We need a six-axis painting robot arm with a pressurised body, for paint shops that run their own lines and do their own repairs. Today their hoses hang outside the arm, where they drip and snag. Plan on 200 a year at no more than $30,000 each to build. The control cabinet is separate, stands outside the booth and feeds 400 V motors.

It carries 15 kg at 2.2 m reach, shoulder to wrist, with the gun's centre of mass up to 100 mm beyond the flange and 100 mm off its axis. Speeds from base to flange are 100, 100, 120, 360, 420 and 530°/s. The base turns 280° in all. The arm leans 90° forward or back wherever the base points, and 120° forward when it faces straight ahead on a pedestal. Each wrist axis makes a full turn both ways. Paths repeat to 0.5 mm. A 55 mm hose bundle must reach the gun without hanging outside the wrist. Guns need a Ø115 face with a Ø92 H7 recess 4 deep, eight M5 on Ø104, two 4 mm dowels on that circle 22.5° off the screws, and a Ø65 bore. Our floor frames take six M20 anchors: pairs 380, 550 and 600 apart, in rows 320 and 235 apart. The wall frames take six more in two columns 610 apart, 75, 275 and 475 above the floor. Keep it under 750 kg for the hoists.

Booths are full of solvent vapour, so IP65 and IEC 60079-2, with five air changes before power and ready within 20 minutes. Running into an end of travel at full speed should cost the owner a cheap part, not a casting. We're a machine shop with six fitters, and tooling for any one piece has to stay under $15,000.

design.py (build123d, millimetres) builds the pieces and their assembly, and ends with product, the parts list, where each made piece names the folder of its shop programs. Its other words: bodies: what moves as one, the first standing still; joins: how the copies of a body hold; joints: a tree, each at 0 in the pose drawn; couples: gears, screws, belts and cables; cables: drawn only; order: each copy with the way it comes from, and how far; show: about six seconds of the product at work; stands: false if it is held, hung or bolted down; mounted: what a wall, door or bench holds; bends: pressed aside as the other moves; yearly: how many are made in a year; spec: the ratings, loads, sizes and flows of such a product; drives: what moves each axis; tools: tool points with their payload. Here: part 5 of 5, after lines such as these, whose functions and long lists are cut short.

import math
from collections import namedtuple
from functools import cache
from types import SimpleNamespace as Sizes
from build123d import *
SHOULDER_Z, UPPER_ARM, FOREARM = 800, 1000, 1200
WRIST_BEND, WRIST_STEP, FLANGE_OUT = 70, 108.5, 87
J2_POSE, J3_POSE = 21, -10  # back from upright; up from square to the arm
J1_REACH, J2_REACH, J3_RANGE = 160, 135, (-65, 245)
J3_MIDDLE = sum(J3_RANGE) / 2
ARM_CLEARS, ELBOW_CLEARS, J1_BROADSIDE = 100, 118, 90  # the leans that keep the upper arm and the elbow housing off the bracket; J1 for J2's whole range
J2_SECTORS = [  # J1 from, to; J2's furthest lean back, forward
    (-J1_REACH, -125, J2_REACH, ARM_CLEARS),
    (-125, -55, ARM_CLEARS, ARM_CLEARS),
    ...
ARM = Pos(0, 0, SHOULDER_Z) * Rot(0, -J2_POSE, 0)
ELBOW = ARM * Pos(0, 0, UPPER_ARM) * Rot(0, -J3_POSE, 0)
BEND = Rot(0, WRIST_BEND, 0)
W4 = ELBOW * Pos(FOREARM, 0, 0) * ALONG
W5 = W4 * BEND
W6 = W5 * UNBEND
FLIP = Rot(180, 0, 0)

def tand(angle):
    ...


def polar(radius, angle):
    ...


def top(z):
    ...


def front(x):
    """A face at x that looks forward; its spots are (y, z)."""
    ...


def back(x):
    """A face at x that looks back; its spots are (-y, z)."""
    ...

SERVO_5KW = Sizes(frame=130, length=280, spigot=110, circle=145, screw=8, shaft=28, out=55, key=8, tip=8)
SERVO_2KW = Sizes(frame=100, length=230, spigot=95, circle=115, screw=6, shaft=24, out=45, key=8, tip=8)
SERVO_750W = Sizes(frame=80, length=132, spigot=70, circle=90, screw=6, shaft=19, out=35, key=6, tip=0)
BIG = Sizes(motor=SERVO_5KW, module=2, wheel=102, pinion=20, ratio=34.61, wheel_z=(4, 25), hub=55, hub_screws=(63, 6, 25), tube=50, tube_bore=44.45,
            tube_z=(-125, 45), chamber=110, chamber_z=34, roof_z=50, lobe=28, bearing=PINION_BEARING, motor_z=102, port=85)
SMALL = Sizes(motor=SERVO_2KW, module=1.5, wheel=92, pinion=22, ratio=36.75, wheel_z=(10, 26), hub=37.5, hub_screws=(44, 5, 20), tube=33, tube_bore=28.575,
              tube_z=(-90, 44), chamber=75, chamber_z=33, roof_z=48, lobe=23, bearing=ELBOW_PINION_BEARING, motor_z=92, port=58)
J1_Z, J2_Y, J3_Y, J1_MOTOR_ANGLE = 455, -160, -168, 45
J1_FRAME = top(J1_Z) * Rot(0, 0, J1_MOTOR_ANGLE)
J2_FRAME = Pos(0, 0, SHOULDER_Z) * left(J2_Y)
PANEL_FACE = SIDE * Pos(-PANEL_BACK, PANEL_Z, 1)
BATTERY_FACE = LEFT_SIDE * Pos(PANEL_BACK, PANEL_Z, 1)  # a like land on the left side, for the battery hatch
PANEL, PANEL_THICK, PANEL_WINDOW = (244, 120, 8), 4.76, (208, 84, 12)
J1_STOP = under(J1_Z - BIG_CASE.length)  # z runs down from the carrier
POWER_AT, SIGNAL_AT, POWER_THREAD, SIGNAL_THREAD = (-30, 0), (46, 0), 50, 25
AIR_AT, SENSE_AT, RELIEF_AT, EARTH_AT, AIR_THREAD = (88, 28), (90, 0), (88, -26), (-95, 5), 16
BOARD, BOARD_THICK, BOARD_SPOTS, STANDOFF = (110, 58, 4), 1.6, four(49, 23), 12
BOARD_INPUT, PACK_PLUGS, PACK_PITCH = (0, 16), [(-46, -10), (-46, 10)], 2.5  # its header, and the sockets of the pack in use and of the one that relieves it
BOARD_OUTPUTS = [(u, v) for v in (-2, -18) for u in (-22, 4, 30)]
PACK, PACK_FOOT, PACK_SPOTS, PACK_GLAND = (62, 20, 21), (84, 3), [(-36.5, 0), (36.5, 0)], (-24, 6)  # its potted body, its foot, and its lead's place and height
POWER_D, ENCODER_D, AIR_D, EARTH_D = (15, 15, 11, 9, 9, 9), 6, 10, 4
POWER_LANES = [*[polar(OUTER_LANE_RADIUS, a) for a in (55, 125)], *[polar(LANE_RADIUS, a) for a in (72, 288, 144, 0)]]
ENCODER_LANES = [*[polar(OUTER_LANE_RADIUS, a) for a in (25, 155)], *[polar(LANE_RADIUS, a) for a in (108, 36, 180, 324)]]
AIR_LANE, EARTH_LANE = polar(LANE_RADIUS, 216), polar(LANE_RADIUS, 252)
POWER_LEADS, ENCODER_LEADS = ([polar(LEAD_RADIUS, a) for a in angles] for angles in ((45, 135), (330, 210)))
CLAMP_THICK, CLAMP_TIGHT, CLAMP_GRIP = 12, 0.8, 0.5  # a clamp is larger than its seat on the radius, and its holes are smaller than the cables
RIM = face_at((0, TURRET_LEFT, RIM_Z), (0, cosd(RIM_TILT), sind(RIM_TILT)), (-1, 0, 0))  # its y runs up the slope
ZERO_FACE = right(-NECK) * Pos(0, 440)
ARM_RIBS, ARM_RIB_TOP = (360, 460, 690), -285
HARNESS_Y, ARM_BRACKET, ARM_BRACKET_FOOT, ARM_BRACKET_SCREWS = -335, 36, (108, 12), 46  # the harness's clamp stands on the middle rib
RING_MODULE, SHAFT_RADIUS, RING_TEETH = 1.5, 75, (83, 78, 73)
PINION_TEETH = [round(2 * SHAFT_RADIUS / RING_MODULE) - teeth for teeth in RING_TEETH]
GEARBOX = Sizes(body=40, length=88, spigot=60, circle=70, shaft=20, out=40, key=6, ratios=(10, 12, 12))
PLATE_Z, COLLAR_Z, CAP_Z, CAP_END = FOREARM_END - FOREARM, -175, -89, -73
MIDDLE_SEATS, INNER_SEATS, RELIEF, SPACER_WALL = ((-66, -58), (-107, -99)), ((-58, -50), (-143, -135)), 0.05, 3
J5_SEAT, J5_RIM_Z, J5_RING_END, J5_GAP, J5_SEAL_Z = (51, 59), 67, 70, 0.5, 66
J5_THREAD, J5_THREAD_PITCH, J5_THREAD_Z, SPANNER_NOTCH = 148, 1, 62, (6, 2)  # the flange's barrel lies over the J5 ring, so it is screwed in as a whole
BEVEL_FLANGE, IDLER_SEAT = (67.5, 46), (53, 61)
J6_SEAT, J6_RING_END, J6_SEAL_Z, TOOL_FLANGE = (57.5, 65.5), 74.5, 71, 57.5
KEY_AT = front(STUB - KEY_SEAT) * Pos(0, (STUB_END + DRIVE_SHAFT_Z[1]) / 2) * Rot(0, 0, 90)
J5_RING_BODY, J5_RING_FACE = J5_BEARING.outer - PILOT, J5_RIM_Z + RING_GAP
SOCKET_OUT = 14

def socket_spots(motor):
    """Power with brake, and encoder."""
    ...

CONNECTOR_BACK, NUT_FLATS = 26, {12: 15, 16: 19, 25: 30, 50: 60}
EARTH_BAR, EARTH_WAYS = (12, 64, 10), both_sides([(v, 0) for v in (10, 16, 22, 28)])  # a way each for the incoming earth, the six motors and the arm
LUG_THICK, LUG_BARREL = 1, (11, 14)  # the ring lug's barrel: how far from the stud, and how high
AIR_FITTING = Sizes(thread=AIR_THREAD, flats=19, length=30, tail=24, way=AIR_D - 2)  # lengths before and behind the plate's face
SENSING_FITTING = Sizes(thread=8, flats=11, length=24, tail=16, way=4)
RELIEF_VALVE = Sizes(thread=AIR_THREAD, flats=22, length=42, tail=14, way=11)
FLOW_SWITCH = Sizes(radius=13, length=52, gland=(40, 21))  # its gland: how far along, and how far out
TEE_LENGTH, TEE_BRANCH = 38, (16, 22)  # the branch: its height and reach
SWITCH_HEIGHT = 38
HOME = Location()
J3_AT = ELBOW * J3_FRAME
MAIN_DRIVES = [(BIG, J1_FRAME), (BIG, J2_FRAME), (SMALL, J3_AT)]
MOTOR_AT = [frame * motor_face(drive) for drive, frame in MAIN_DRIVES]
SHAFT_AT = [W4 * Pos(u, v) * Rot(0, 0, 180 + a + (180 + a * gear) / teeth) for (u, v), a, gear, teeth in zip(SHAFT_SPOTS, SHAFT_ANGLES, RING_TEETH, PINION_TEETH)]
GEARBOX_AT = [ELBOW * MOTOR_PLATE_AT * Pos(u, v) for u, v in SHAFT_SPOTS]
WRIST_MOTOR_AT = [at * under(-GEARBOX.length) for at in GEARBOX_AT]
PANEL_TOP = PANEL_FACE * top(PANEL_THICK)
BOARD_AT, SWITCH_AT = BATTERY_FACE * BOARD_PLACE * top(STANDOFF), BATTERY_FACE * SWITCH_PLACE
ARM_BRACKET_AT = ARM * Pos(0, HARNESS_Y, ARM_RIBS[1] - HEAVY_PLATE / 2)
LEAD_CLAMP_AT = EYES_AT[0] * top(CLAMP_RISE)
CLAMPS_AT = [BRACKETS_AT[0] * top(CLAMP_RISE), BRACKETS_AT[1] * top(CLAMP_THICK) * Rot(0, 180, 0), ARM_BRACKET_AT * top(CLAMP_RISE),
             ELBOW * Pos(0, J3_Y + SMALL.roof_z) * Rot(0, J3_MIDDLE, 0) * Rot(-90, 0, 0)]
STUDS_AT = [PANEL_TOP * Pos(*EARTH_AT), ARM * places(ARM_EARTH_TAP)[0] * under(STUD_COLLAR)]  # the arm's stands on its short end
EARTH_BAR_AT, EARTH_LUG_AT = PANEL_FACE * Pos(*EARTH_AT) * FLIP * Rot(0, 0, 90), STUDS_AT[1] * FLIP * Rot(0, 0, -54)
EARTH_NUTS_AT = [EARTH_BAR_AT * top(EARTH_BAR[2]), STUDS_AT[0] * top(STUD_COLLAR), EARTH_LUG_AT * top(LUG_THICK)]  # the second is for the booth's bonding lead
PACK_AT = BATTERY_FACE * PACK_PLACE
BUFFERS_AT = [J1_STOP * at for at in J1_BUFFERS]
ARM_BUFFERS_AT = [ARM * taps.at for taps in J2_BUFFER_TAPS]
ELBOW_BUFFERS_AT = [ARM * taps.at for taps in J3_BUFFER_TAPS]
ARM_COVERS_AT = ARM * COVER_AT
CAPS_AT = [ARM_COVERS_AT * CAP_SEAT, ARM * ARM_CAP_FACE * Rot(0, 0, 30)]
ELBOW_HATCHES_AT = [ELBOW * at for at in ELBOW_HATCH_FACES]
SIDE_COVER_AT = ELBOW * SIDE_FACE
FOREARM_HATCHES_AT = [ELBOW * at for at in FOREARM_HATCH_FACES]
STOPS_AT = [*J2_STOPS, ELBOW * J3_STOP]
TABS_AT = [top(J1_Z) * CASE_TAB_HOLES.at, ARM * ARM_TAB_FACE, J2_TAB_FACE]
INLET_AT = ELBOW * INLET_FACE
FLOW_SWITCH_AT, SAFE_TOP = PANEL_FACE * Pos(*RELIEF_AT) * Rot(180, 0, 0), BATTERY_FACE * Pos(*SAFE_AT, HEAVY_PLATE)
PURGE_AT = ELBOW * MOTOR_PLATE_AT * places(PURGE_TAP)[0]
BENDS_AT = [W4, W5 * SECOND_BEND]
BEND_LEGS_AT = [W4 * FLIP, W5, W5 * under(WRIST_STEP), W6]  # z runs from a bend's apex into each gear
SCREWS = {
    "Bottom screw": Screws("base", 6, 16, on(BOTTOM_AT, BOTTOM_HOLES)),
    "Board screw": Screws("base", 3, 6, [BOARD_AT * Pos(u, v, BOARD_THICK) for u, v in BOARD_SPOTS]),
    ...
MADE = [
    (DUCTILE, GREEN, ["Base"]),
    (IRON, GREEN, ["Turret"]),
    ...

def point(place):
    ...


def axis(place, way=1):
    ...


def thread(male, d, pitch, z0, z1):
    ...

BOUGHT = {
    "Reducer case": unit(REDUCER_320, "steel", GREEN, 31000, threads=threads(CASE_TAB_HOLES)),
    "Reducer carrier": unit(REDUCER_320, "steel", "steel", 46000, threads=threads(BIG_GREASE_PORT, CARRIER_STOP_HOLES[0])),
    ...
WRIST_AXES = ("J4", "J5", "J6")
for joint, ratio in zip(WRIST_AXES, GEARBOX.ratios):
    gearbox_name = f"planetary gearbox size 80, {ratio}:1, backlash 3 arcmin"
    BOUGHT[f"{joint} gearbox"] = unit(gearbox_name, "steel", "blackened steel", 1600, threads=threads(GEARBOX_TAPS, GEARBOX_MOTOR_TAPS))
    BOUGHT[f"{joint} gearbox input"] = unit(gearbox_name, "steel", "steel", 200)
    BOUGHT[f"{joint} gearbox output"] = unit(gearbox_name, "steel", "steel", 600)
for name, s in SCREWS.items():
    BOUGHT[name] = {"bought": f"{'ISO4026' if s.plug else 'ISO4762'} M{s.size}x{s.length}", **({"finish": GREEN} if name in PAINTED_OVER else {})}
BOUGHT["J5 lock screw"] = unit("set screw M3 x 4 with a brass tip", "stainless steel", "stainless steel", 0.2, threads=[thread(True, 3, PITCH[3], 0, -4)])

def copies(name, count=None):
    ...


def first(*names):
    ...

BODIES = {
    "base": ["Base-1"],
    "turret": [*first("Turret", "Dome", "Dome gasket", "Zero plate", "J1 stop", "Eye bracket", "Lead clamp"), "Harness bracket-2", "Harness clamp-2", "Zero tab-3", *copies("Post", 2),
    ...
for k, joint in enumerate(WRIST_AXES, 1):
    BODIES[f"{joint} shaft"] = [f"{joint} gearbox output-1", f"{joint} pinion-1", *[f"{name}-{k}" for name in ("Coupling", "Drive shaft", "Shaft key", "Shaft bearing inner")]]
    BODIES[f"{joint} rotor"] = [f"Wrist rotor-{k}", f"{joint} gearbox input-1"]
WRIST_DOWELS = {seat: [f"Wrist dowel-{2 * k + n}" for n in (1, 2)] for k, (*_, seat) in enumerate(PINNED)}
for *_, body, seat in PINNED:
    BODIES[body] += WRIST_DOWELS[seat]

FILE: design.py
for name, s in SCREWS.items():
    BODIES[s.body] += copies(name)

JOINS = [  # the bearings' outer rings slide into H7 seats and are held there by a cap, a ring or the next piece
    *[[f"{ring_name}-1", f"{seat}-1", "press"] for ring_name, seat in (
        ("J4 bearing inner", "First elbow"), ("J5 bearing inner", "Second elbow"), ("J6 bearing inner", "Output hub"), ("Idler bearing inner", "Idler"), ("Elbow pinion bearing inner", "Elbow pinion"),
        ("J4 sleeve", "First elbow"), ("J5 sleeve", "Second elbow"), ("J6 sleeve", "Output hub"), ("J4 seal", "Collar cap"), ("Hose tube", "Bearing plate"),
        ("J3 seal", "Elbow housing"), ("Tip bearing", "Wrist collar"),
        ("Inner liner", "Inner tube"), ("Idler liner", "Idler"), ("Hub liner", "Output hub"), ("Arm clamp", "Arm bracket"), ("Lead clamp", "Eye bracket"))],
    ["Arm clamp-2", "Eye bracket-2", "press"],
    *[[f"{ring_name}-{k}", seat, "press"] for k in (1, 2) for ring_name, seat in (
        ("Harness clamp", f"Harness bracket-{k}"), ("Pinion bearing inner", f"Motor pinion-{k}"), ("Middle bearing inner", "Middle tube-1"), ("Inner bearing inner", "Inner tube-1"))],
    # Dowels are m6 in reamed holes, and are drawn at their nominal size
    *[[pin, f"{seat}-1", "press"] for seat, pins in WRIST_DOWELS.items() for pin in pins],
    *[[pin, seat, "press"] for name, seat in (("Root dowel", "Motor plate-1"), ("Collar dowel", "Bearing plate-1"), ("J1 stop dowel", "J1 stop-1")) for pin in copies(name, 2)],
    *[[f"Stop dowel-{k}", f"Stop block-{k}", "press"] for k in (1, 2, 3)],
    *[join for k, joint in enumerate(WRIST_AXES, 1) for join in (
        [f"Shaft bearing inner-{k}", f"{joint} pinion-1", "press"], [f"Drive shaft-{k}", f"{joint} pinion-1", "press"],
        [f"Coupling-{k}", f"Drive shaft-{k}", "clamp"], [f"Coupling-{k}", f"{joint} gearbox output-1", "clamp"])],
]


def hinge(name, on_body, moves, place, span=None, **more):
    return {"name": name, "type": "hinge", "on": on_body, "moves": moves, "at": point(place), "axis": axis(place), **({"range": span} if span else {}), **more}


def geared(follows, drive, ratio, follower, driver, **more):
    return {"follows": follows, "drive": drive, "ratio": ratio, "between": [follower, driver], **more}


JOINTS = [
    hinge("J1", "base", "turret", top(J1_Z), [-J1_REACH, J1_REACH]),
    hinge("J2", "turret", "upper arm", J2_FRAME, [J2_POSE - J2_REACH, J2_POSE + J2_REACH], after={"J1": J1_BROADSIDE},
          interlock=[{"J1": sector, "range": [J2_POSE - backward, J2_POSE + forward]} for *sector, backward, forward in J2_SECTORS]),
    hinge("J3", "upper arm", "forearm", J3_AT * FLIP, [end - J3_POSE for end in J3_RANGE]),
    hinge("J4", "forearm", "first elbow", W4 * top(CAP_Z), [-540, 540]),
    hinge("J5", "first elbow", "second elbow", W5 * top(J5_SEAT[0]), [-540, 540]),
    hinge("J6", "second elbow", "flange", W6 * top(J6_SEAT[0]), [-540, 540]),
    hinge("middle tube", "first elbow", "middle tube", W4 * top(MIDDLE_SEATS[0][0])),
    hinge("idler", "second elbow", "idler", W5 * top(IDLER_SEAT[0])),
    hinge("inner tube", "middle tube", "inner tube", W4 * top(INNER_SEATS[0][0])),
]
COUPLES = [
    geared("middle tube", "J5", 1, "Middle tube-1", "J5 bevel-1"),
    geared("idler", "J6", 1, "Idler-1", "Output hub-1"),
    geared("inner tube", "idler", 1, "Inner tube-1", "Idler-1"),
]
for joint, link, (drive, frame), at, unit_pair, gear_pair in zip(
        ("J1", "J2", "J3"), ("turret", "turret", "forearm"), MAIN_DRIVES, MOTOR_AT,
        (("Reducer input-1", "Reducer carrier-1"), ("Reducer input-2", "Reducer carrier-2"), ("Elbow reducer input-1", "Elbow reducer carrier-1")),
        (("Motor pinion-1", "Centre gear-1"), ("Motor pinion-2", "Centre gear-2"), ("Elbow pinion-1", "Elbow gear-1"))):
    in_case = joint == "J2"  # its input is counted from the case, which turns with the arm
    JOINTS += [hinge(f"{joint} input", "upper arm" if in_case else link, f"{joint} input", frame), hinge(f"{joint} rotor", link, f"{joint} rotor", at)]
    COUPLES += [geared(f"{joint} input", joint, drive.ratio - in_case, *unit_pair, unit=True), geared(f"{joint} rotor", joint, -drive.ratio * drive.wheel / drive.pinion, *gear_pair)
                if in_case else geared(f"{joint} rotor", f"{joint} input", -drive.wheel / drive.pinion, *gear_pair)]
# The wrist is a differential. Against the forearm the middle tube turns by J4 and J5 together, and the inner tube by J4, J5 and J6,
# so the J5 and J6 shafts turn with the joints before them too. A couple names one drive: each follows its own joint's share only
for k, (joint, tube_name) in enumerate(zip(WRIST_AXES, ("J4", "middle tube", "inner tube"))):
    JOINTS += [hinge(f"{joint} shaft", "forearm", f"{joint} shaft", SHAFT_AT[k] * top(COLLAR_Z)), hinge(f"{joint} rotor", "forearm", f"{joint} rotor", GEARBOX_AT[k] * top(-GEARBOX.length))]
    COUPLES += [geared(f"{joint} shaft", tube_name, -RING_TEETH[k] / PINION_TEETH[k], f"{joint} pinion-1", f"{joint} gear-1"),
                geared(f"{joint} rotor", f"{joint} shaft", GEARBOX.ratios[k], f"{joint} gearbox input-1", f"{joint} gearbox output-1", unit=True)]


def drive_of(joint, housing, rotor, torque, ratio, efficiency, limit, speed, **more):
    """Rated and peak torque at the joint. A motor's peak is three times rated; its drive holds it to the limit that the gearing bears."""
    rated = round(torque * ratio * efficiency)
    return {"joint": joint, "by": [housing, rotor], "rated": rated, "peak": min(3 * rated, limit), "speed": speed, "brake": True, **more}


MAIN_RATIO, ELBOW_RATIO = (d.ratio * d.wheel / d.pinion for d in (BIG, SMALL))
WRIST_RATIOS = [ratio * gear / teeth for ratio, gear, teeth in zip(GEARBOX.ratios, RING_TEETH, PINION_TEETH)]
DRIVES = [
    drive_of("J1", "Main servo-1", "Main rotor-1", 15.8, MAIN_RATIO, 0.85, 7840, 100),
    drive_of("J2", "Main servo-2", "Main rotor-2", 15.8, MAIN_RATIO, 0.85, 7840, 100),
    drive_of("J3", "Elbow servo-1", "Elbow rotor-1", 6.36, ELBOW_RATIO, 0.85, 2450, 120),
    drive_of("J4", "Wrist servo-1", "Wrist rotor-1", 2.39, WRIST_RATIOS[0], 0.9, 160, 360),
    drive_of("J5", "Wrist servo-2", "Wrist rotor-2", 2.39, WRIST_RATIOS[1], 0.87, 160, 420, **{"with": "J4"}),
    drive_of("J6", "Wrist servo-3", "Wrist rotor-3", 2.39, WRIST_RATIOS[2], 0.84, 160, 530, **{"with": "J5"}),  # it turns with J4 as well
]


# Order of assembly
def put(names, place, way=1, travel=250):
    """The copies come along the z axis of place, or against it."""
    return {"put": [names] if isinstance(names, str) else names, "from": axis(place, way), "travel": travel}


def start(*names):
    return {"put": list(names)}


def screwed(name, travel=40):
    """One step for each direction in which that set of screws goes in."""
    s, steps = SCREWS[name], {}
    for copy, place in zip(copies(name), s.places):
        steps.setdefault(tuple(round(v, 3) for v in axis(place)), put([], place, travel=s.length + travel))["put"].append(copy)
    return list(steps.values())


def screwed_from_the_side(name, sunk=0):
    """Screws round the forearm's axis, which are brought in from the side and then set."""
    s, steps = SCREWS[name], {}
    for copy, place in zip(copies(name), s.places):
        here = (W4.inverse() * place).position
        side = round(math.degrees(math.atan2(here.Y, here.X)) / 90 + 0.01) % 4
        steps.setdefault(side, {"put": [], "path": [axis(W4, s.length + sunk + 1), axis(W4 * Rot(0, 0, 90 * side) * front(0), 200)]})["put"].append(copy)
    return list(steps.values())


def group(name, place, way, travel, *steps):
    return [{"group": name, "steps": list(steps)}, put(f"@{name}", place, way, travel)]


def rings(name, k=1):
    return [f"{name} inner-{k}", f"{name} outer-{k}"]


def sealed_tube(joint, tube_copy, ring_copies, frame):
    return group(f"{joint} tube", frame, 1, 220, start(tube_copy), put(ring_copies[0], frame, -1, 20), put(ring_copies[1], frame, 1, 20))


def stop_on(k):
    at = STOPS_AT[k - 1]
    return group(f"stop {k}", at, 1, 40, start(f"Stop block-{k}"), put(f"Stop dowel-{k}", at, -1, 40))


def clamp_in(name, bracket, clamp, place, travel):
    return group(name, place, 1, travel, start(bracket), put(clamp, place, 1, 40))


def bend_in(k, aside, onward=0):
    """A bend's liner comes along the outgoing axis, and is then pushed back along the incoming one as it goes the last of its way."""
    at = BENDS_AT[k - 1]
    last = Plane(at).z_dir * aside + Plane(at * BEND).z_dir * onward
    return {"put": [f"Bend liner-{k}"], "path": [[round(v, 4) for v in last], axis(at * BEND, 130)]}


def motor_in(joint, housing, rotor, pinion_copy, bearing_rings, frame):
    return [*group(f"{joint} motor", frame, 1, 650, start(housing, rotor), *group(f"{joint} pinion", frame, -1, 80, start(pinion_copy), put(bearing_rings, frame, -1, 70)),
                   *screwed(f"{joint} pinion screw")), *screwed(f"{joint} motor screw")]


def shaft_in(k, joint):
    """Pinion, bearing and shaft go in as one from the wrist's end; the coupling is seen, and clamped, through a hatch."""
    return group(f"{joint} shaft", W4, 1, 760, start(f"{joint} pinion-1"), put(rings("Shaft bearing", k), W4, -1, 80), put(f"Shaft key-{k}", SHAFT_AT[k - 1] * KEY_AT, 1, 30), put(f"Drive shaft-{k}", W4, -1, 60))


def two_bearings(name, travel):
    return [put(rings(f"{name} bearing"), W4, -1, travel), put(f"{name} snap ring-1", W4, -1, travel), put(f"{name} spacer-1", W4, -1, travel), put(rings(f"{name} bearing", 2), W4, -1, 60)]


def bend_seat(k):
    """A gear's contact spring and seal go in from its toe."""
    return [put(f"{name}-{k}", BEND_LEGS_AT[k - 1], -1, 24) for name in ("Contact spring", "Bend seal")]


def buffers_on(name, first_copy, faces, screw):
    return [*[put(f"{name}-{k}", at, 1, 20) for k, at in enumerate(faces, first_copy)], *screwed(screw)]


def earth_nut(k):
    return [put(f"Earth {name}-{k}", EARTH_NUTS_AT[k - 1], 1, 40) for name in ("washer", "nut")]


def main_reducer(k, frame):
    joint = f"J{k}"
    return [put([f"Reducer {part}-{k}" for part in ("case", "carrier", "input")], frame), *screwed(f"{joint} case screw"),
            *sealed_tube(joint, f"Cable tube-{k}", [f"Tube O-ring-{2 * k - 1}", f"Tube O-ring-{2 * k}"], frame), put(f"Centre gear-{k}", frame), *screwed(f"{joint} gear screw")]


ARM_SIDE = ARM_COVERS_AT
ORDER = [
    start("Base-1"), *screwed("Base plug"), *main_reducer(1, J1_FRAME),
    put("Zero tab-1", TABS_AT[0]), *screwed("J1 tab screw"),
    put("Turret-1", HOME, 1, 300), *screwed("J1 carrier screw", 450), *screwed("Turret plug"), *screwed("J1 reducer plug"),
    {"group": "J1 stop", "steps": [start("J1 stop-1"), put(copies("J1 stop dowel", 2), J1_STOP, -1, 50), *buffers_on("Buffer", 1, BUFFERS_AT, "J1 buffer screw")]},
    {"put": ["@J1 stop"], "path": [[0, 0, -120], [-130, 0, 0], [0, 0, -260]]}, *screwed("J1 stop screw"),
    put("Bottom gasket-1", HOME, -1, 60),
    *group("bottom cover", HOME, -1, 200, start("Bottom cover-1"), put(copies("Spacer", 2), HOME, 1, 60), *clamp_in("J1 clamp", "Harness bracket-1", "Harness clamp-1", HOME, 40),
           *screwed("J1 bracket screw")), *screwed("Bottom screw"),
    *clamp_in("J2 clamp", "Harness bracket-2", "Harness clamp-2", J2_FRAME, 450), *screwed("J2 bracket screw", 300),
    put("Zero plate-1", ZERO_FACE, 1, 60), *screwed("Zero plate screw"),
    *stop_on(1), *stop_on(2), *screwed("J2 stop screw"), put("Zero tab-3", TABS_AT[2], travel=40), *screwed("J2 tab screw"),
    *motor_in("J1", "Main servo-1", "Main rotor-1", "Motor pinion-1", rings("Pinion bearing"), J1_FRAME),
    *group("upper arm", J2_FRAME, -1, 300, start("Upper arm-1"), *screwed("Arm plug"), *main_reducer(2, J2_FRAME), *screwed("Hub plug"), put("Earth stud-2", STUDS_AT[1], -1, 150),
           *buffers_on("Arm buffer", 1, ARM_BUFFERS_AT, "J2 buffer screw"), *buffers_on("Elbow buffer", 1, ELBOW_BUFFERS_AT, "J3 buffer screw"),
           *group("arm clamp", ARM_SIDE, 1, 150, start("Arm bracket-1"), put("Arm clamp-1", ARM_BRACKET_AT, 1, 40)), *screwed("Arm bracket screw", 100)),
    *screwed("J2 carrier screw", 150), *screwed("J2 reducer plug"),
    *motor_in("J2", "Main servo-2", "Main rotor-2", "Motor pinion-2", rings("Pinion bearing", 2), J2_FRAME),
    put(copies("Post", 2), HOME, 1, 560), *clamp_in("lead clamp", "Eye bracket-1", "Lead clamp-1", HOME, 260), *screwed("Lead bracket screw"),
    *group("elbow", J3_AT, 1, 300, start("Elbow housing-1"), put("J3 seal-1", J3_AT, -1, 60), *screwed("Elbow plug"), *screwed("Elbow wall plug"), *stop_on(3), *screwed("J3 stop screw"),
           *clamp_in("J3 clamp", "Eye bracket-2", "Arm clamp-2", J3_AT, 360), *screwed("J3 bracket screw", 340),
           *group("elbow reducer", J3_AT, -1, 150, start(*first("Elbow reducer case", "Elbow reducer carrier", "Elbow reducer input")),
                  put("Elbow gear-1", J3_AT), *screwed("J3 gear screw")),
           *screwed("J3 case screw"), *motor_in("J3", "Elbow servo-1", "Elbow rotor-1", "Elbow pinion-1", rings("Elbow pinion bearing"), J3_AT)),
    *screwed("J3 carrier screw", 150), *screwed("Elbow reducer plug"),
    *group("J3 tube", J3_AT, -1, 280, start("Elbow tube-1"), put("Elbow O-ring-1", J3_AT, 1, 130)), *screwed("Elbow tube screw"),
    put("Earth lug-1", EARTH_LUG_AT, 1, 40), *earth_nut(3), put("Zero tab-2", TABS_AT[1], travel=40), *screwed("J3 tab screw"),
    *group("wrist drives", W4, 1, 300, start("Motor plate-1"), put(copies("Root dowel", 2), W4, 1, 50), put("Purge tee-1", W4, -1, 50),
           *[put(first(f"{j} gearbox", f"{j} gearbox input", f"{j} gearbox output"), W4, -1, 100) for j in WRIST_AXES], *screwed("Gearbox screw"),
           *[put([f"Wrist servo-{k}", f"Wrist rotor-{k}"], W4, -1, 80) for k in (1, 2, 3)], *screwed("Wrist motor screw", 140), put(copies("Coupling", 3), W4, 1, 80)),
    *screwed("Motor plate screw"), put("Forearm-1", W4, 1, 150), *screwed_from_the_side("Forearm screw"),
    put("Inlet gasket-1", INLET_AT, 1, 40), *group("hose inlet", INLET_AT, 1, 160, start("Hose inlet-1"), put("Inlet O-ring-1", W4, 1, 20)), *screwed("Inlet screw"),
    *group("bearing plate", W4, 1, 340, start("Bearing plate-1"), put(copies("Collar dowel", 2), W4, 1, 60), put("Plate seal-1", W4, 1, 20), put("Hose tube-1", W4, -1, 50)),
    *[step for k, j in enumerate(WRIST_AXES, 1) for step in shaft_in(k, j)], put(copies("Keeper washer", 6), W4, 1, 60), *screwed("Keeper screw"),
    *group("wrist", W4, 1, 150, start("First elbow-1"), *screwed("First elbow plug"), put("J4 sleeve-1", W4, -1, 50), put(WRIST_DOWELS["First elbow"], W4, -1, 20),
           *group("collar cap", W4, -1, 60, start("Collar cap-1"), put("J4 seal-1", W4, 1, 30)), put(rings("J4 bearing"), W4, -1, 40),
           put("Middle shim-1", W4, -1, 60),
           *group("tubes", W4, -1, 120, start("Middle tube-1"), *two_bearings("Middle", 100), put("Inner shim-1", W4, -1, 110),
                  *group("inner tube", W4, -1, 150, start("Inner tube-1"), put("Inner liner-1", W4, 1, 100), *bend_seat(1), *two_bearings("Inner", 120)),
                  put("Inner shim-2", W4, -1, 40), put([*WRIST_DOWELS["Middle tube"], *WRIST_DOWELS["Inner tube"]], W4, -1, 40)),
           put("Middle shim-2", W4, -1, 70), put("J4 gear-1", W4, -1, 90), *screwed("J4 gear screw", 60), put("J5 gear-1", W4, -1, 50), *screwed("J5 gear screw"), put("J6 gear-1", W4, -1, 30), *screwed("J6 gear screw"),
           *group("collar", W4, -1, 120, start("Wrist collar-1"), put("Tip bearing-1", W4, -1, 70)), *screwed("Collar grease screw"),
           *screwed_from_the_side("Collar cap screw", 4.5), bend_in(1, 22.5), put("J5 shim-1", W5, 1, 40),
           *group("hand", W5, 1, 100, start("Second elbow-1"), *screwed("Second elbow plug"), *screwed("Drain screw"), *screwed("Zero lug screw"), bend_in(2, 12, 24), put("Hand shim-2", W6, 1, 30),
                  *group("output", W6, 1, 70, start("Output hub-1"), put("Hub liner-1", W6, 1, 60), *bend_seat(4), put(rings("J6 bearing"), W6, 1, 30),
                         put("J6 sleeve-1", W6, 1, 20), put(WRIST_DOWELS["Output hub"], W6, 1, 20)),
                  *group("J6 ring", W6, 1, 30, start("J6 ring-1"), put("J6 seal-1", W6, 1, 20)), *screwed("J6 ring screw"), put("Tool flange-1", W6, 1, 40), *screwed("Flange screw"),
                  put("J5 sleeve-1", W5, -1, 40), *group("J5 ring", W5, -1, 50, start("J5 ring-1"), put("J5 seal-1", W5, -1, 20)), put(rings("J5 bearing"), W5, -1, 40),
                  put("Hand shim-1", W5, -1, 30), put(WRIST_DOWELS["Second elbow"], W5, -1, 20),
                  *group("idler", W5, -1, 80, start("Idler-1"), put("Idler liner-1", W5, -1, 70), *bend_seat(2), *bend_seat(3),
                         put(rings("Idler bearing"), W5, -1, 50), put("Idler snap ring-1", W5, -1, 50)),
                  put("Hand shim-3", W5, -1, 50), put("J5 bevel-1", W5, -1, 50), *screwed("J5 bevel screw")),
           *screwed("J5 lock screw")),
    *screwed_from_the_side("Collar screw", 2),
    *[put(f"{name}-{k}", at) for name in ("Forearm gasket", "Forearm hatch") for k, at in enumerate(FOREARM_HATCHES_AT, 1)], *screwed("Forearm hatch screw"),
    put("Panel gasket-1", PANEL_FACE, 1, 60),
    *group("connector plate", PANEL_FACE, 1, 100, start("Connector plate-1"), *screwed("Panel plug"),
           put(first("Power connector", "Signal connector", "Air fitting", "Sensing fitting", "Relief valve", "Earth stud"), PANEL_FACE, 1, 60),
           put(first("Power lock nut", "Signal lock nut", "Air lock nut"), PANEL_FACE, -1, 50), put("Flow switch-1", PANEL_FACE, -1, 50),
           put("Earth bar-1", EARTH_BAR_AT, 1, 40), *earth_nut(1), *earth_nut(2)), *screwed("Panel screw"),
    put("Panel gasket-2", BATTERY_FACE, 1, 60),
    *group("battery hatch", BATTERY_FACE, 1, 100, start("Battery hatch-1"), put("Purge connector-1", BATTERY_FACE, 1, 40), put("Purge lock nut-1", BATTERY_FACE, -1, 40),
           put([*copies("Standoff", 4), "Pressure switch-1", "Battery pack-1"], BATTERY_FACE, -1, 60), *screwed("Switch screw"), *screwed("Pack screw"),
           put("Battery board-1", BATTERY_FACE, -1, 60), *screwed("Board screw")), *screwed("Battery hatch screw"),
    *[put(f"{name}-{k + 1}", at) for name in ("Elbow hatch gasket", "Elbow hatch") for k, at in enumerate(ELBOW_HATCHES_AT)], *screwed("Elbow hatch screw"),
    put("Side gasket-1", SIDE_COVER_AT), put("Side cover-1", SIDE_COVER_AT), *screwed("Side cover screw"),
    put(first("Shoulder gasket", "Middle gasket", "Head gasket"), ARM_SIDE), put(first("Shoulder cover", "Middle cover", "Head cover"), ARM_SIDE), *screwed("Cover screw"),
    *[step for k, at in enumerate(CAPS_AT, 1) for step in group(f"round cap {k}", at, 1, 60, start(f"Round cap-{k}"), put(f"Cap gasket-{k}", at, -1, 20))], *screwed("Round cap screw"),
    put("Dome gasket-1", RIM, 1, 350), put(copies("Dome washer", 6), RIM, 1, 350), put("Dome-1", RIM, 1, 350), *screwed("Dome screw", 150),
]

# Cables. The cabinet stands outside the booth and is left out: its three leads end at the base's connectors.
#   400 V three-phase, from the cabinet's six servo drives, by the power connector. Each drive guards its motor against overload, behind the cabinet's fuses:
#     J1 and J2 motors, 11 A rated and 33 A peak, on six contacts of 46 A: 4 x 4 mm2 and a brake pair, 15 mm cable
#     J3 motor, 5 A rated and 15 A peak, on three contacts of 23 A: 4 x 1.5 mm2 and a brake pair, 11 mm cable
#     J4, J5 and J6 motors, 2 A rated and 6 A peak, on nine contacts of 13 A: 4 x 0.75 mm2 and a brake pair, 9 mm cable
#   24 V, 4 A, from the drives' brake outputs, on twelve contacts of 13 A: the six spring-applied brakes, by the pair in each motor's cable
#   5 V, 0.9 A, from the drives' encoder inputs, by the signal connector and the battery board: six encoders, 6 mm cable, 3 twisted pairs
#     The purge interlock cuts these three rails. Only the next two stay live without the purge, and both are intrinsically safe.
#   3.6 V, 0.3 mA, from the potted battery pack, which gives 40 mA at most: keeps the encoders' turn count, by one of those pairs. On the board two diodes block each socket,
#     and a resistor of 1 kilohm is the last part in each encoder's line: a short draws 3.6 mA, and nothing stores energy. A new pack is plugged in before the old one is pulled.
#   8.2 V, 8 mA, intrinsically safe, from the cabinet's purge controller through a two-channel isolating barrier: the flow switch and the pressure switch,
#     each by a blue cable of its own to the purge connector. The barrier tells a short or a break by their line resistors.
#     The pressure switch lies in the stop circuit with the cabinet's and pendant's stop buttons: below 50 Pa the contactors cut the drives and the brakes close.
#     The cabinet's safety board opens the same circuit when the J1 and J2 encoders show that the arm could no longer stop within J2_SECTORS.
#   Earth: by the seventh 46 A contact to the bar on the connector plate's stud, from there to the lug on the upper arm's stud, and to each motor by the fourth core of its cable
#   Purge air: by a 10 mm tube to the wrist motors in the elbow, from where it flows back through the three cable tubes to the flow switch and the exhaust valve.
#     The cabinet feeds it at 20 kPa; at 100 l a minute the tube and its fittings take 10 of them, the clamps' vents 1, and the switch and valve 3.
#     Sixteen minutes of that flow change the 275 l inside 5.8 times; IEC 60079-2 asks five. The timer runs only while the flow switch is closed, and only after it does the cabinet give power.
# The harness runs on the axes of J1, J2 and J3, so that the joints only twist it
BUNDLE_BEND = 55  # of the harness's middle; its lanes bend about one centre


def spot(frame, x=0, y=0, z=0):
    return (frame * Pos(x, y, z)).position


def cable(d, finish, *corners):
    """A cable along straight legs between (body, corner), bent to 3.2 diameters, or to the radius that follows the corner."""
    through = []
    for k, (body, here, *radius) in enumerate(corners):
        coming = (here - corners[k - 1][1]).normalized() if k else None
        going = (corners[k + 1][1] - here).normalized() if k + 1 < len(corners) else None
        if coming is None or going is None or coming.get_angle(going) < 1:
            stations = [(here, going if coming is None else coming)]
        else:
            reach = max([3.2 * d, *radius]) * tand(coming.get_angle(going) / 2)
            stations = [(here - coming * reach, coming), (here + going * reach, going)]
        through += [[body, [round(v, 2) for v in at], [round(v, 4) for v in way]] for at, way in stations]
    return {"d": d, "finish": finish, "through": through}


def up_j1(u, v):
    """A lane of the harness, from the base into the turret. It hangs low first, so that the plate and the hatch can be drawn out on their cables."""
    return [("base", Vector(u, v, 80)), ("base", spot(CLAMPS_AT[0], u, v, CLAMP_THICK))]


def up_the_arm(u, v):
    """The same lane through J2 and up the arm under its covers, where it winds round as far as J3 stands from its middle, to the bend into J3."""
    twist, (low, high) = J3_MIDDLE - J3_POSE, (ARM_RIBS[1] + 30, UPPER_ARM - 90)
    wound = [spot(ARM * Pos(0, HARNESS_Y, low + (high - low) * k / 4) * Rot(0, 0, twist * k / 4), u, v) for k in range(5)]
    du, dv, _ = spot(Rot(0, 0, twist), u, v)
    return [*up_j1(u, v), ("turret", Vector(u, v, SHOULDER_Z + v), BUNDLE_BEND + v), ("turret", spot(CLAMPS_AT[1], u, v, CLAMP_THICK + 10)),
            ("upper arm", spot(ARM, u, HARNESS_Y + BUNDLE_BEND + 10, v)), ("upper arm", spot(ARM, u, HARNESS_Y + v, v), BUNDLE_BEND - v), ("upper arm", spot(CLAMPS_AT[2], u, v)),
            *[("upper arm", corner) for corner in wound], ("upper arm", spot(ARM, du, HARNESS_Y + dv, UPPER_ARM - dv), BUNDLE_BEND - dv)]


def to_elbow(lane, y, *more):
    """The lane through J3 and the clamp behind it, as far as y; more: further corners in the elbow's frame."""
    beyond_clamp = y - CLAMPS_AT[3].position.Y
    return [*up_the_arm(*lane), *[("forearm", spot(CLAMPS_AT[3], *lane, z)) for z in (0, beyond_clamp)], *[("forearm", spot(ELBOW, *corner)) for corner in more]]


def to_turret(lane, lead, *more):
    """An outer lane through the clamp between the J1 and J2 motors, and on by more corners."""
    return [*up_j1(*lane), ("turret", Vector(*lane, 600)), *[("turret", spot(LEAD_CLAMP_AT, *lead, z)) for z in (-60, 0, more[0])], *[("turret", Vector(corner)) for corner in more[1:]]]


def socket(body, at, motor, k, lead):
    """The last two corners of a motor's power (0) or encoder (1) cable."""
    return [(body, spot(at, *socket_spots(motor)[k], motor.length + SOCKET_OUT + out)) for out in (lead, 0)]


def leaving(at, *heights):
    return [("base", spot(at, z=z)) for z in heights]


def from_panel(at, back, lead, shift=(0, 0)):
    return leaving(PANEL_TOP * Pos(at[0] + shift[0], at[1] + shift[1]), -back, -back - lead)


def from_bar(way, lead):
    return leaving(EARTH_BAR_AT * Pos(*EARTH_WAYS[way]), EARTH_BAR[2], EARTH_BAR[2] + lead)


def from_board(at, lead):
    return leaving(BOARD_AT * Pos(*at), BOARD_THICK, BOARD_THICK + lead)


MOTORS = [("turret", MOTOR_AT[0], SERVO_5KW), ("turret", MOTOR_AT[1], SERVO_5KW), ("forearm", MOTOR_AT[2], SERVO_2KW), *[("forearm", at, SERVO_750W) for at in WRIST_MOTOR_AT]]

POWER_WAYS = [(to_turret(POWER_LANES[0], POWER_LEADS[0], 98), 51), (to_turret(POWER_LANES[1], POWER_LEADS[1], 90, (-22, 287, 774)), 51), (to_elbow(POWER_LANES[2], 110, (-10, 150, -20), (-10, 205, -20)), 37),
              (to_elbow(POWER_LANES[3], -10), 40), (to_elbow(POWER_LANES[4], 30), 32), (to_elbow(POWER_LANES[5], -76), 28)]  # the way to each motor, and the straight before its socket
ENCODER_WAYS = [(to_turret(ENCODER_LANES[0], ENCODER_LEADS[0], 42, (30, 40, 875)), 24), (to_turret(ENCODER_LANES[1], ENCODER_LEADS[1], 82, (-122, 262, 886)), 26), (to_elbow(ENCODER_LANES[2], 194), 26),
                (to_elbow(ENCODER_LANES[3], 15), 22), (to_elbow(ENCODER_LANES[4], 20), 22), (to_elbow(ENCODER_LANES[5], -90), 20)]
POWER_PINS = [polar(15, a) for a in (90, 270, 25, 155, 210, 330)]
EARTH_CORES = [(EARTH_D, (0, 0), 0, 16), *[(3, pin, way, 14 + 7 * way) for way, pin in enumerate(POWER_PINS, 1)]]  # the incoming earth and the motors': size, pin, way of the bar, height of its loop
SWITCH_PORTS = [leaving(SWITCH_AT * Pos(u, 0), SWITCH_HEIGHT, SWITCH_HEIGHT + 30) for u in (-9, 9)]
FLOW_GLAND = FLOW_SWITCH_AT * back(0) * Pos(0, FLOW_SWITCH.gland[0])
CABLES = [
    *[cable(d, "orange rubber", *from_panel(POWER_AT, CONNECTOR_BACK, 120, pin), *way, *socket(*motor, 0, lead)) for d, pin, (way, lead), motor in zip(POWER_D, POWER_PINS, POWER_WAYS, MOTORS)],
    *[cable(ENCODER_D, "green rubber", *from_board(header, 110), *way, *socket(*motor, 1, lead)) for header, (way, lead), motor in zip(BOARD_OUTPUTS, ENCODER_WAYS, MOTORS)],
    cable(12, "green rubber", *from_panel(SIGNAL_AT, CONNECTOR_BACK, 60), ("base", Vector(-330, 0, 75)), *from_board(BOARD_INPUT, 70)[::-1]),
    cable(4, "blue rubber", *SWITCH_PORTS[1], *leaving(SAFE_TOP * Pos(0, -2), -CONNECTOR_BACK - 50, -CONNECTOR_BACK)),
    cable(4, "blue rubber", *leaving(FLOW_GLAND, FLOW_SWITCH.gland[1], FLOW_SWITCH.gland[1] + 16), ("base", Vector(-215, -130, 230)), ("base", Vector(-385, 100, 250)),
          *leaving(SAFE_TOP * Pos(0, 2), -CONNECTOR_BACK - 70, -CONNECTOR_BACK)),
    cable(4, "white rubber", *SWITCH_PORTS[0], ("base", Vector(-340, 0, 220)), *from_panel(SENSE_AT, SENSING_FITTING.tail, 60)[::-1]),
    *[cable(1.5, "blue rubber", *leaving(PACK_AT * Pos(PACK_GLAND[0], pole * PACK_PITCH / 2), PACK[2] + PACK_GLAND[1], STANDOFF + BOARD_THICK + 36 + 2 * pole),
            *from_board((PACK_PLUGS[0][0], PACK_PLUGS[0][1] - pole * PACK_PITCH / 2), 36 + 2 * pole)[::-1]) for pole in (1, -1)],
    *[cable(d, "yellow rubber", *from_panel(POWER_AT, CONNECTOR_BACK, lead, pin), *from_bar(way, lead + CONNECTOR_BACK - PANEL_THICK - EARTH_BAR[2])[::-1]) for d, pin, way, lead in EARTH_CORES],
    cable(EARTH_D, "yellow rubber", *from_bar(7, 145), *up_the_arm(*EARTH_LANE)[:-1], *[("upper arm", spot(EARTH_LUG_AT, LUG_BARREL[0], 0, z)) for z in (70, LUG_BARREL[1])]),
    cable(AIR_D, "blue rubber", *from_panel(AIR_AT, AIR_FITTING.tail, 90), *to_elbow(AIR_LANE, -70), *[("forearm", spot(PURGE_AT, z=TEE_LENGTH + out)) for out in (110, 0)]),
]


PIECES = {name: {"folder": name.lower().replace(" ", "_"), "material": material, "finish": finish} for material, finish, names in MADE for name in names}
PIECES["J5 ring"]["threads"] = [thread(True, J5_THREAD, J5_THREAD_PITCH, J5_THREAD_Z - 1, J5_RING_FACE - 1.6)]
PIECES["First elbow"]["threads"] = [{**thread(False, J5_THREAD, J5_THREAD_PITCH, 0, 0), "from": point(BEND * top(J5_RIM_Z)), "to": point(BEND * top(J5_THREAD_Z))}]

product = {
    "name": "Six-axis painting robot, 15 kg, 2.2 m reach, hollow wrist",
    "yearly": 200,
    "pieces": {**PIECES, **BOUGHT},
    "bodies": BODIES,
    "joins": JOINS,
    "joints": JOINTS,
    "couples": COUPLES,
    "bends": [[f"Contact spring-{k + 1}", f"Bend liner-{k // 2 + 1}"] for k in range(4)],
    "drives": DRIVES,
    "tools": [{"on": "Tool flange-1", "at": point(W6 * top(FLANGE_OUT)), "payload_kg": 15}],
    "cables": CABLES,
    "order": ORDER,
    "show": [
        {"move": {"J1": -35, "J2": 36, "J3": -8, "J4": 60, "J5": 88, "J6": -90}, "seconds": 1.2},
        {"move": {"J1": 35, "J2": 38, "J3": -6, "J4": -60, "J5": -88, "J6": 90}, "seconds": 1.3},
        {"move": {"J1": -35, "J2": 50, "J3": -14, "J4": 120, "J5": 102, "J6": -180}, "seconds": 1.3},
        {"move": {"J1": 35, "J2": 66, "J3": -22, "J4": -120, "J5": -102, "J6": 370}, "seconds": 1.4},
        {"move": {"J1": 0, "J2": 0, "J3": 0, "J4": 0, "J5": 0, "J6": 0}, "seconds": 1.2},
    ],
    "stands": False,
    "mounted": ["Base-1"],
    "spec": {"grams": 640000, "volts": 400, "ip": 65,
             "flows": [{"of": "air", "bar": 0.05, "in": point(PURGE_AT * top(TEE_LENGTH - 3)), "out": point(PANEL_TOP * Pos(*RELIEF_AT, RELIEF_VALVE.length - 3)), "bore": AIR_FITTING.way}]},
}
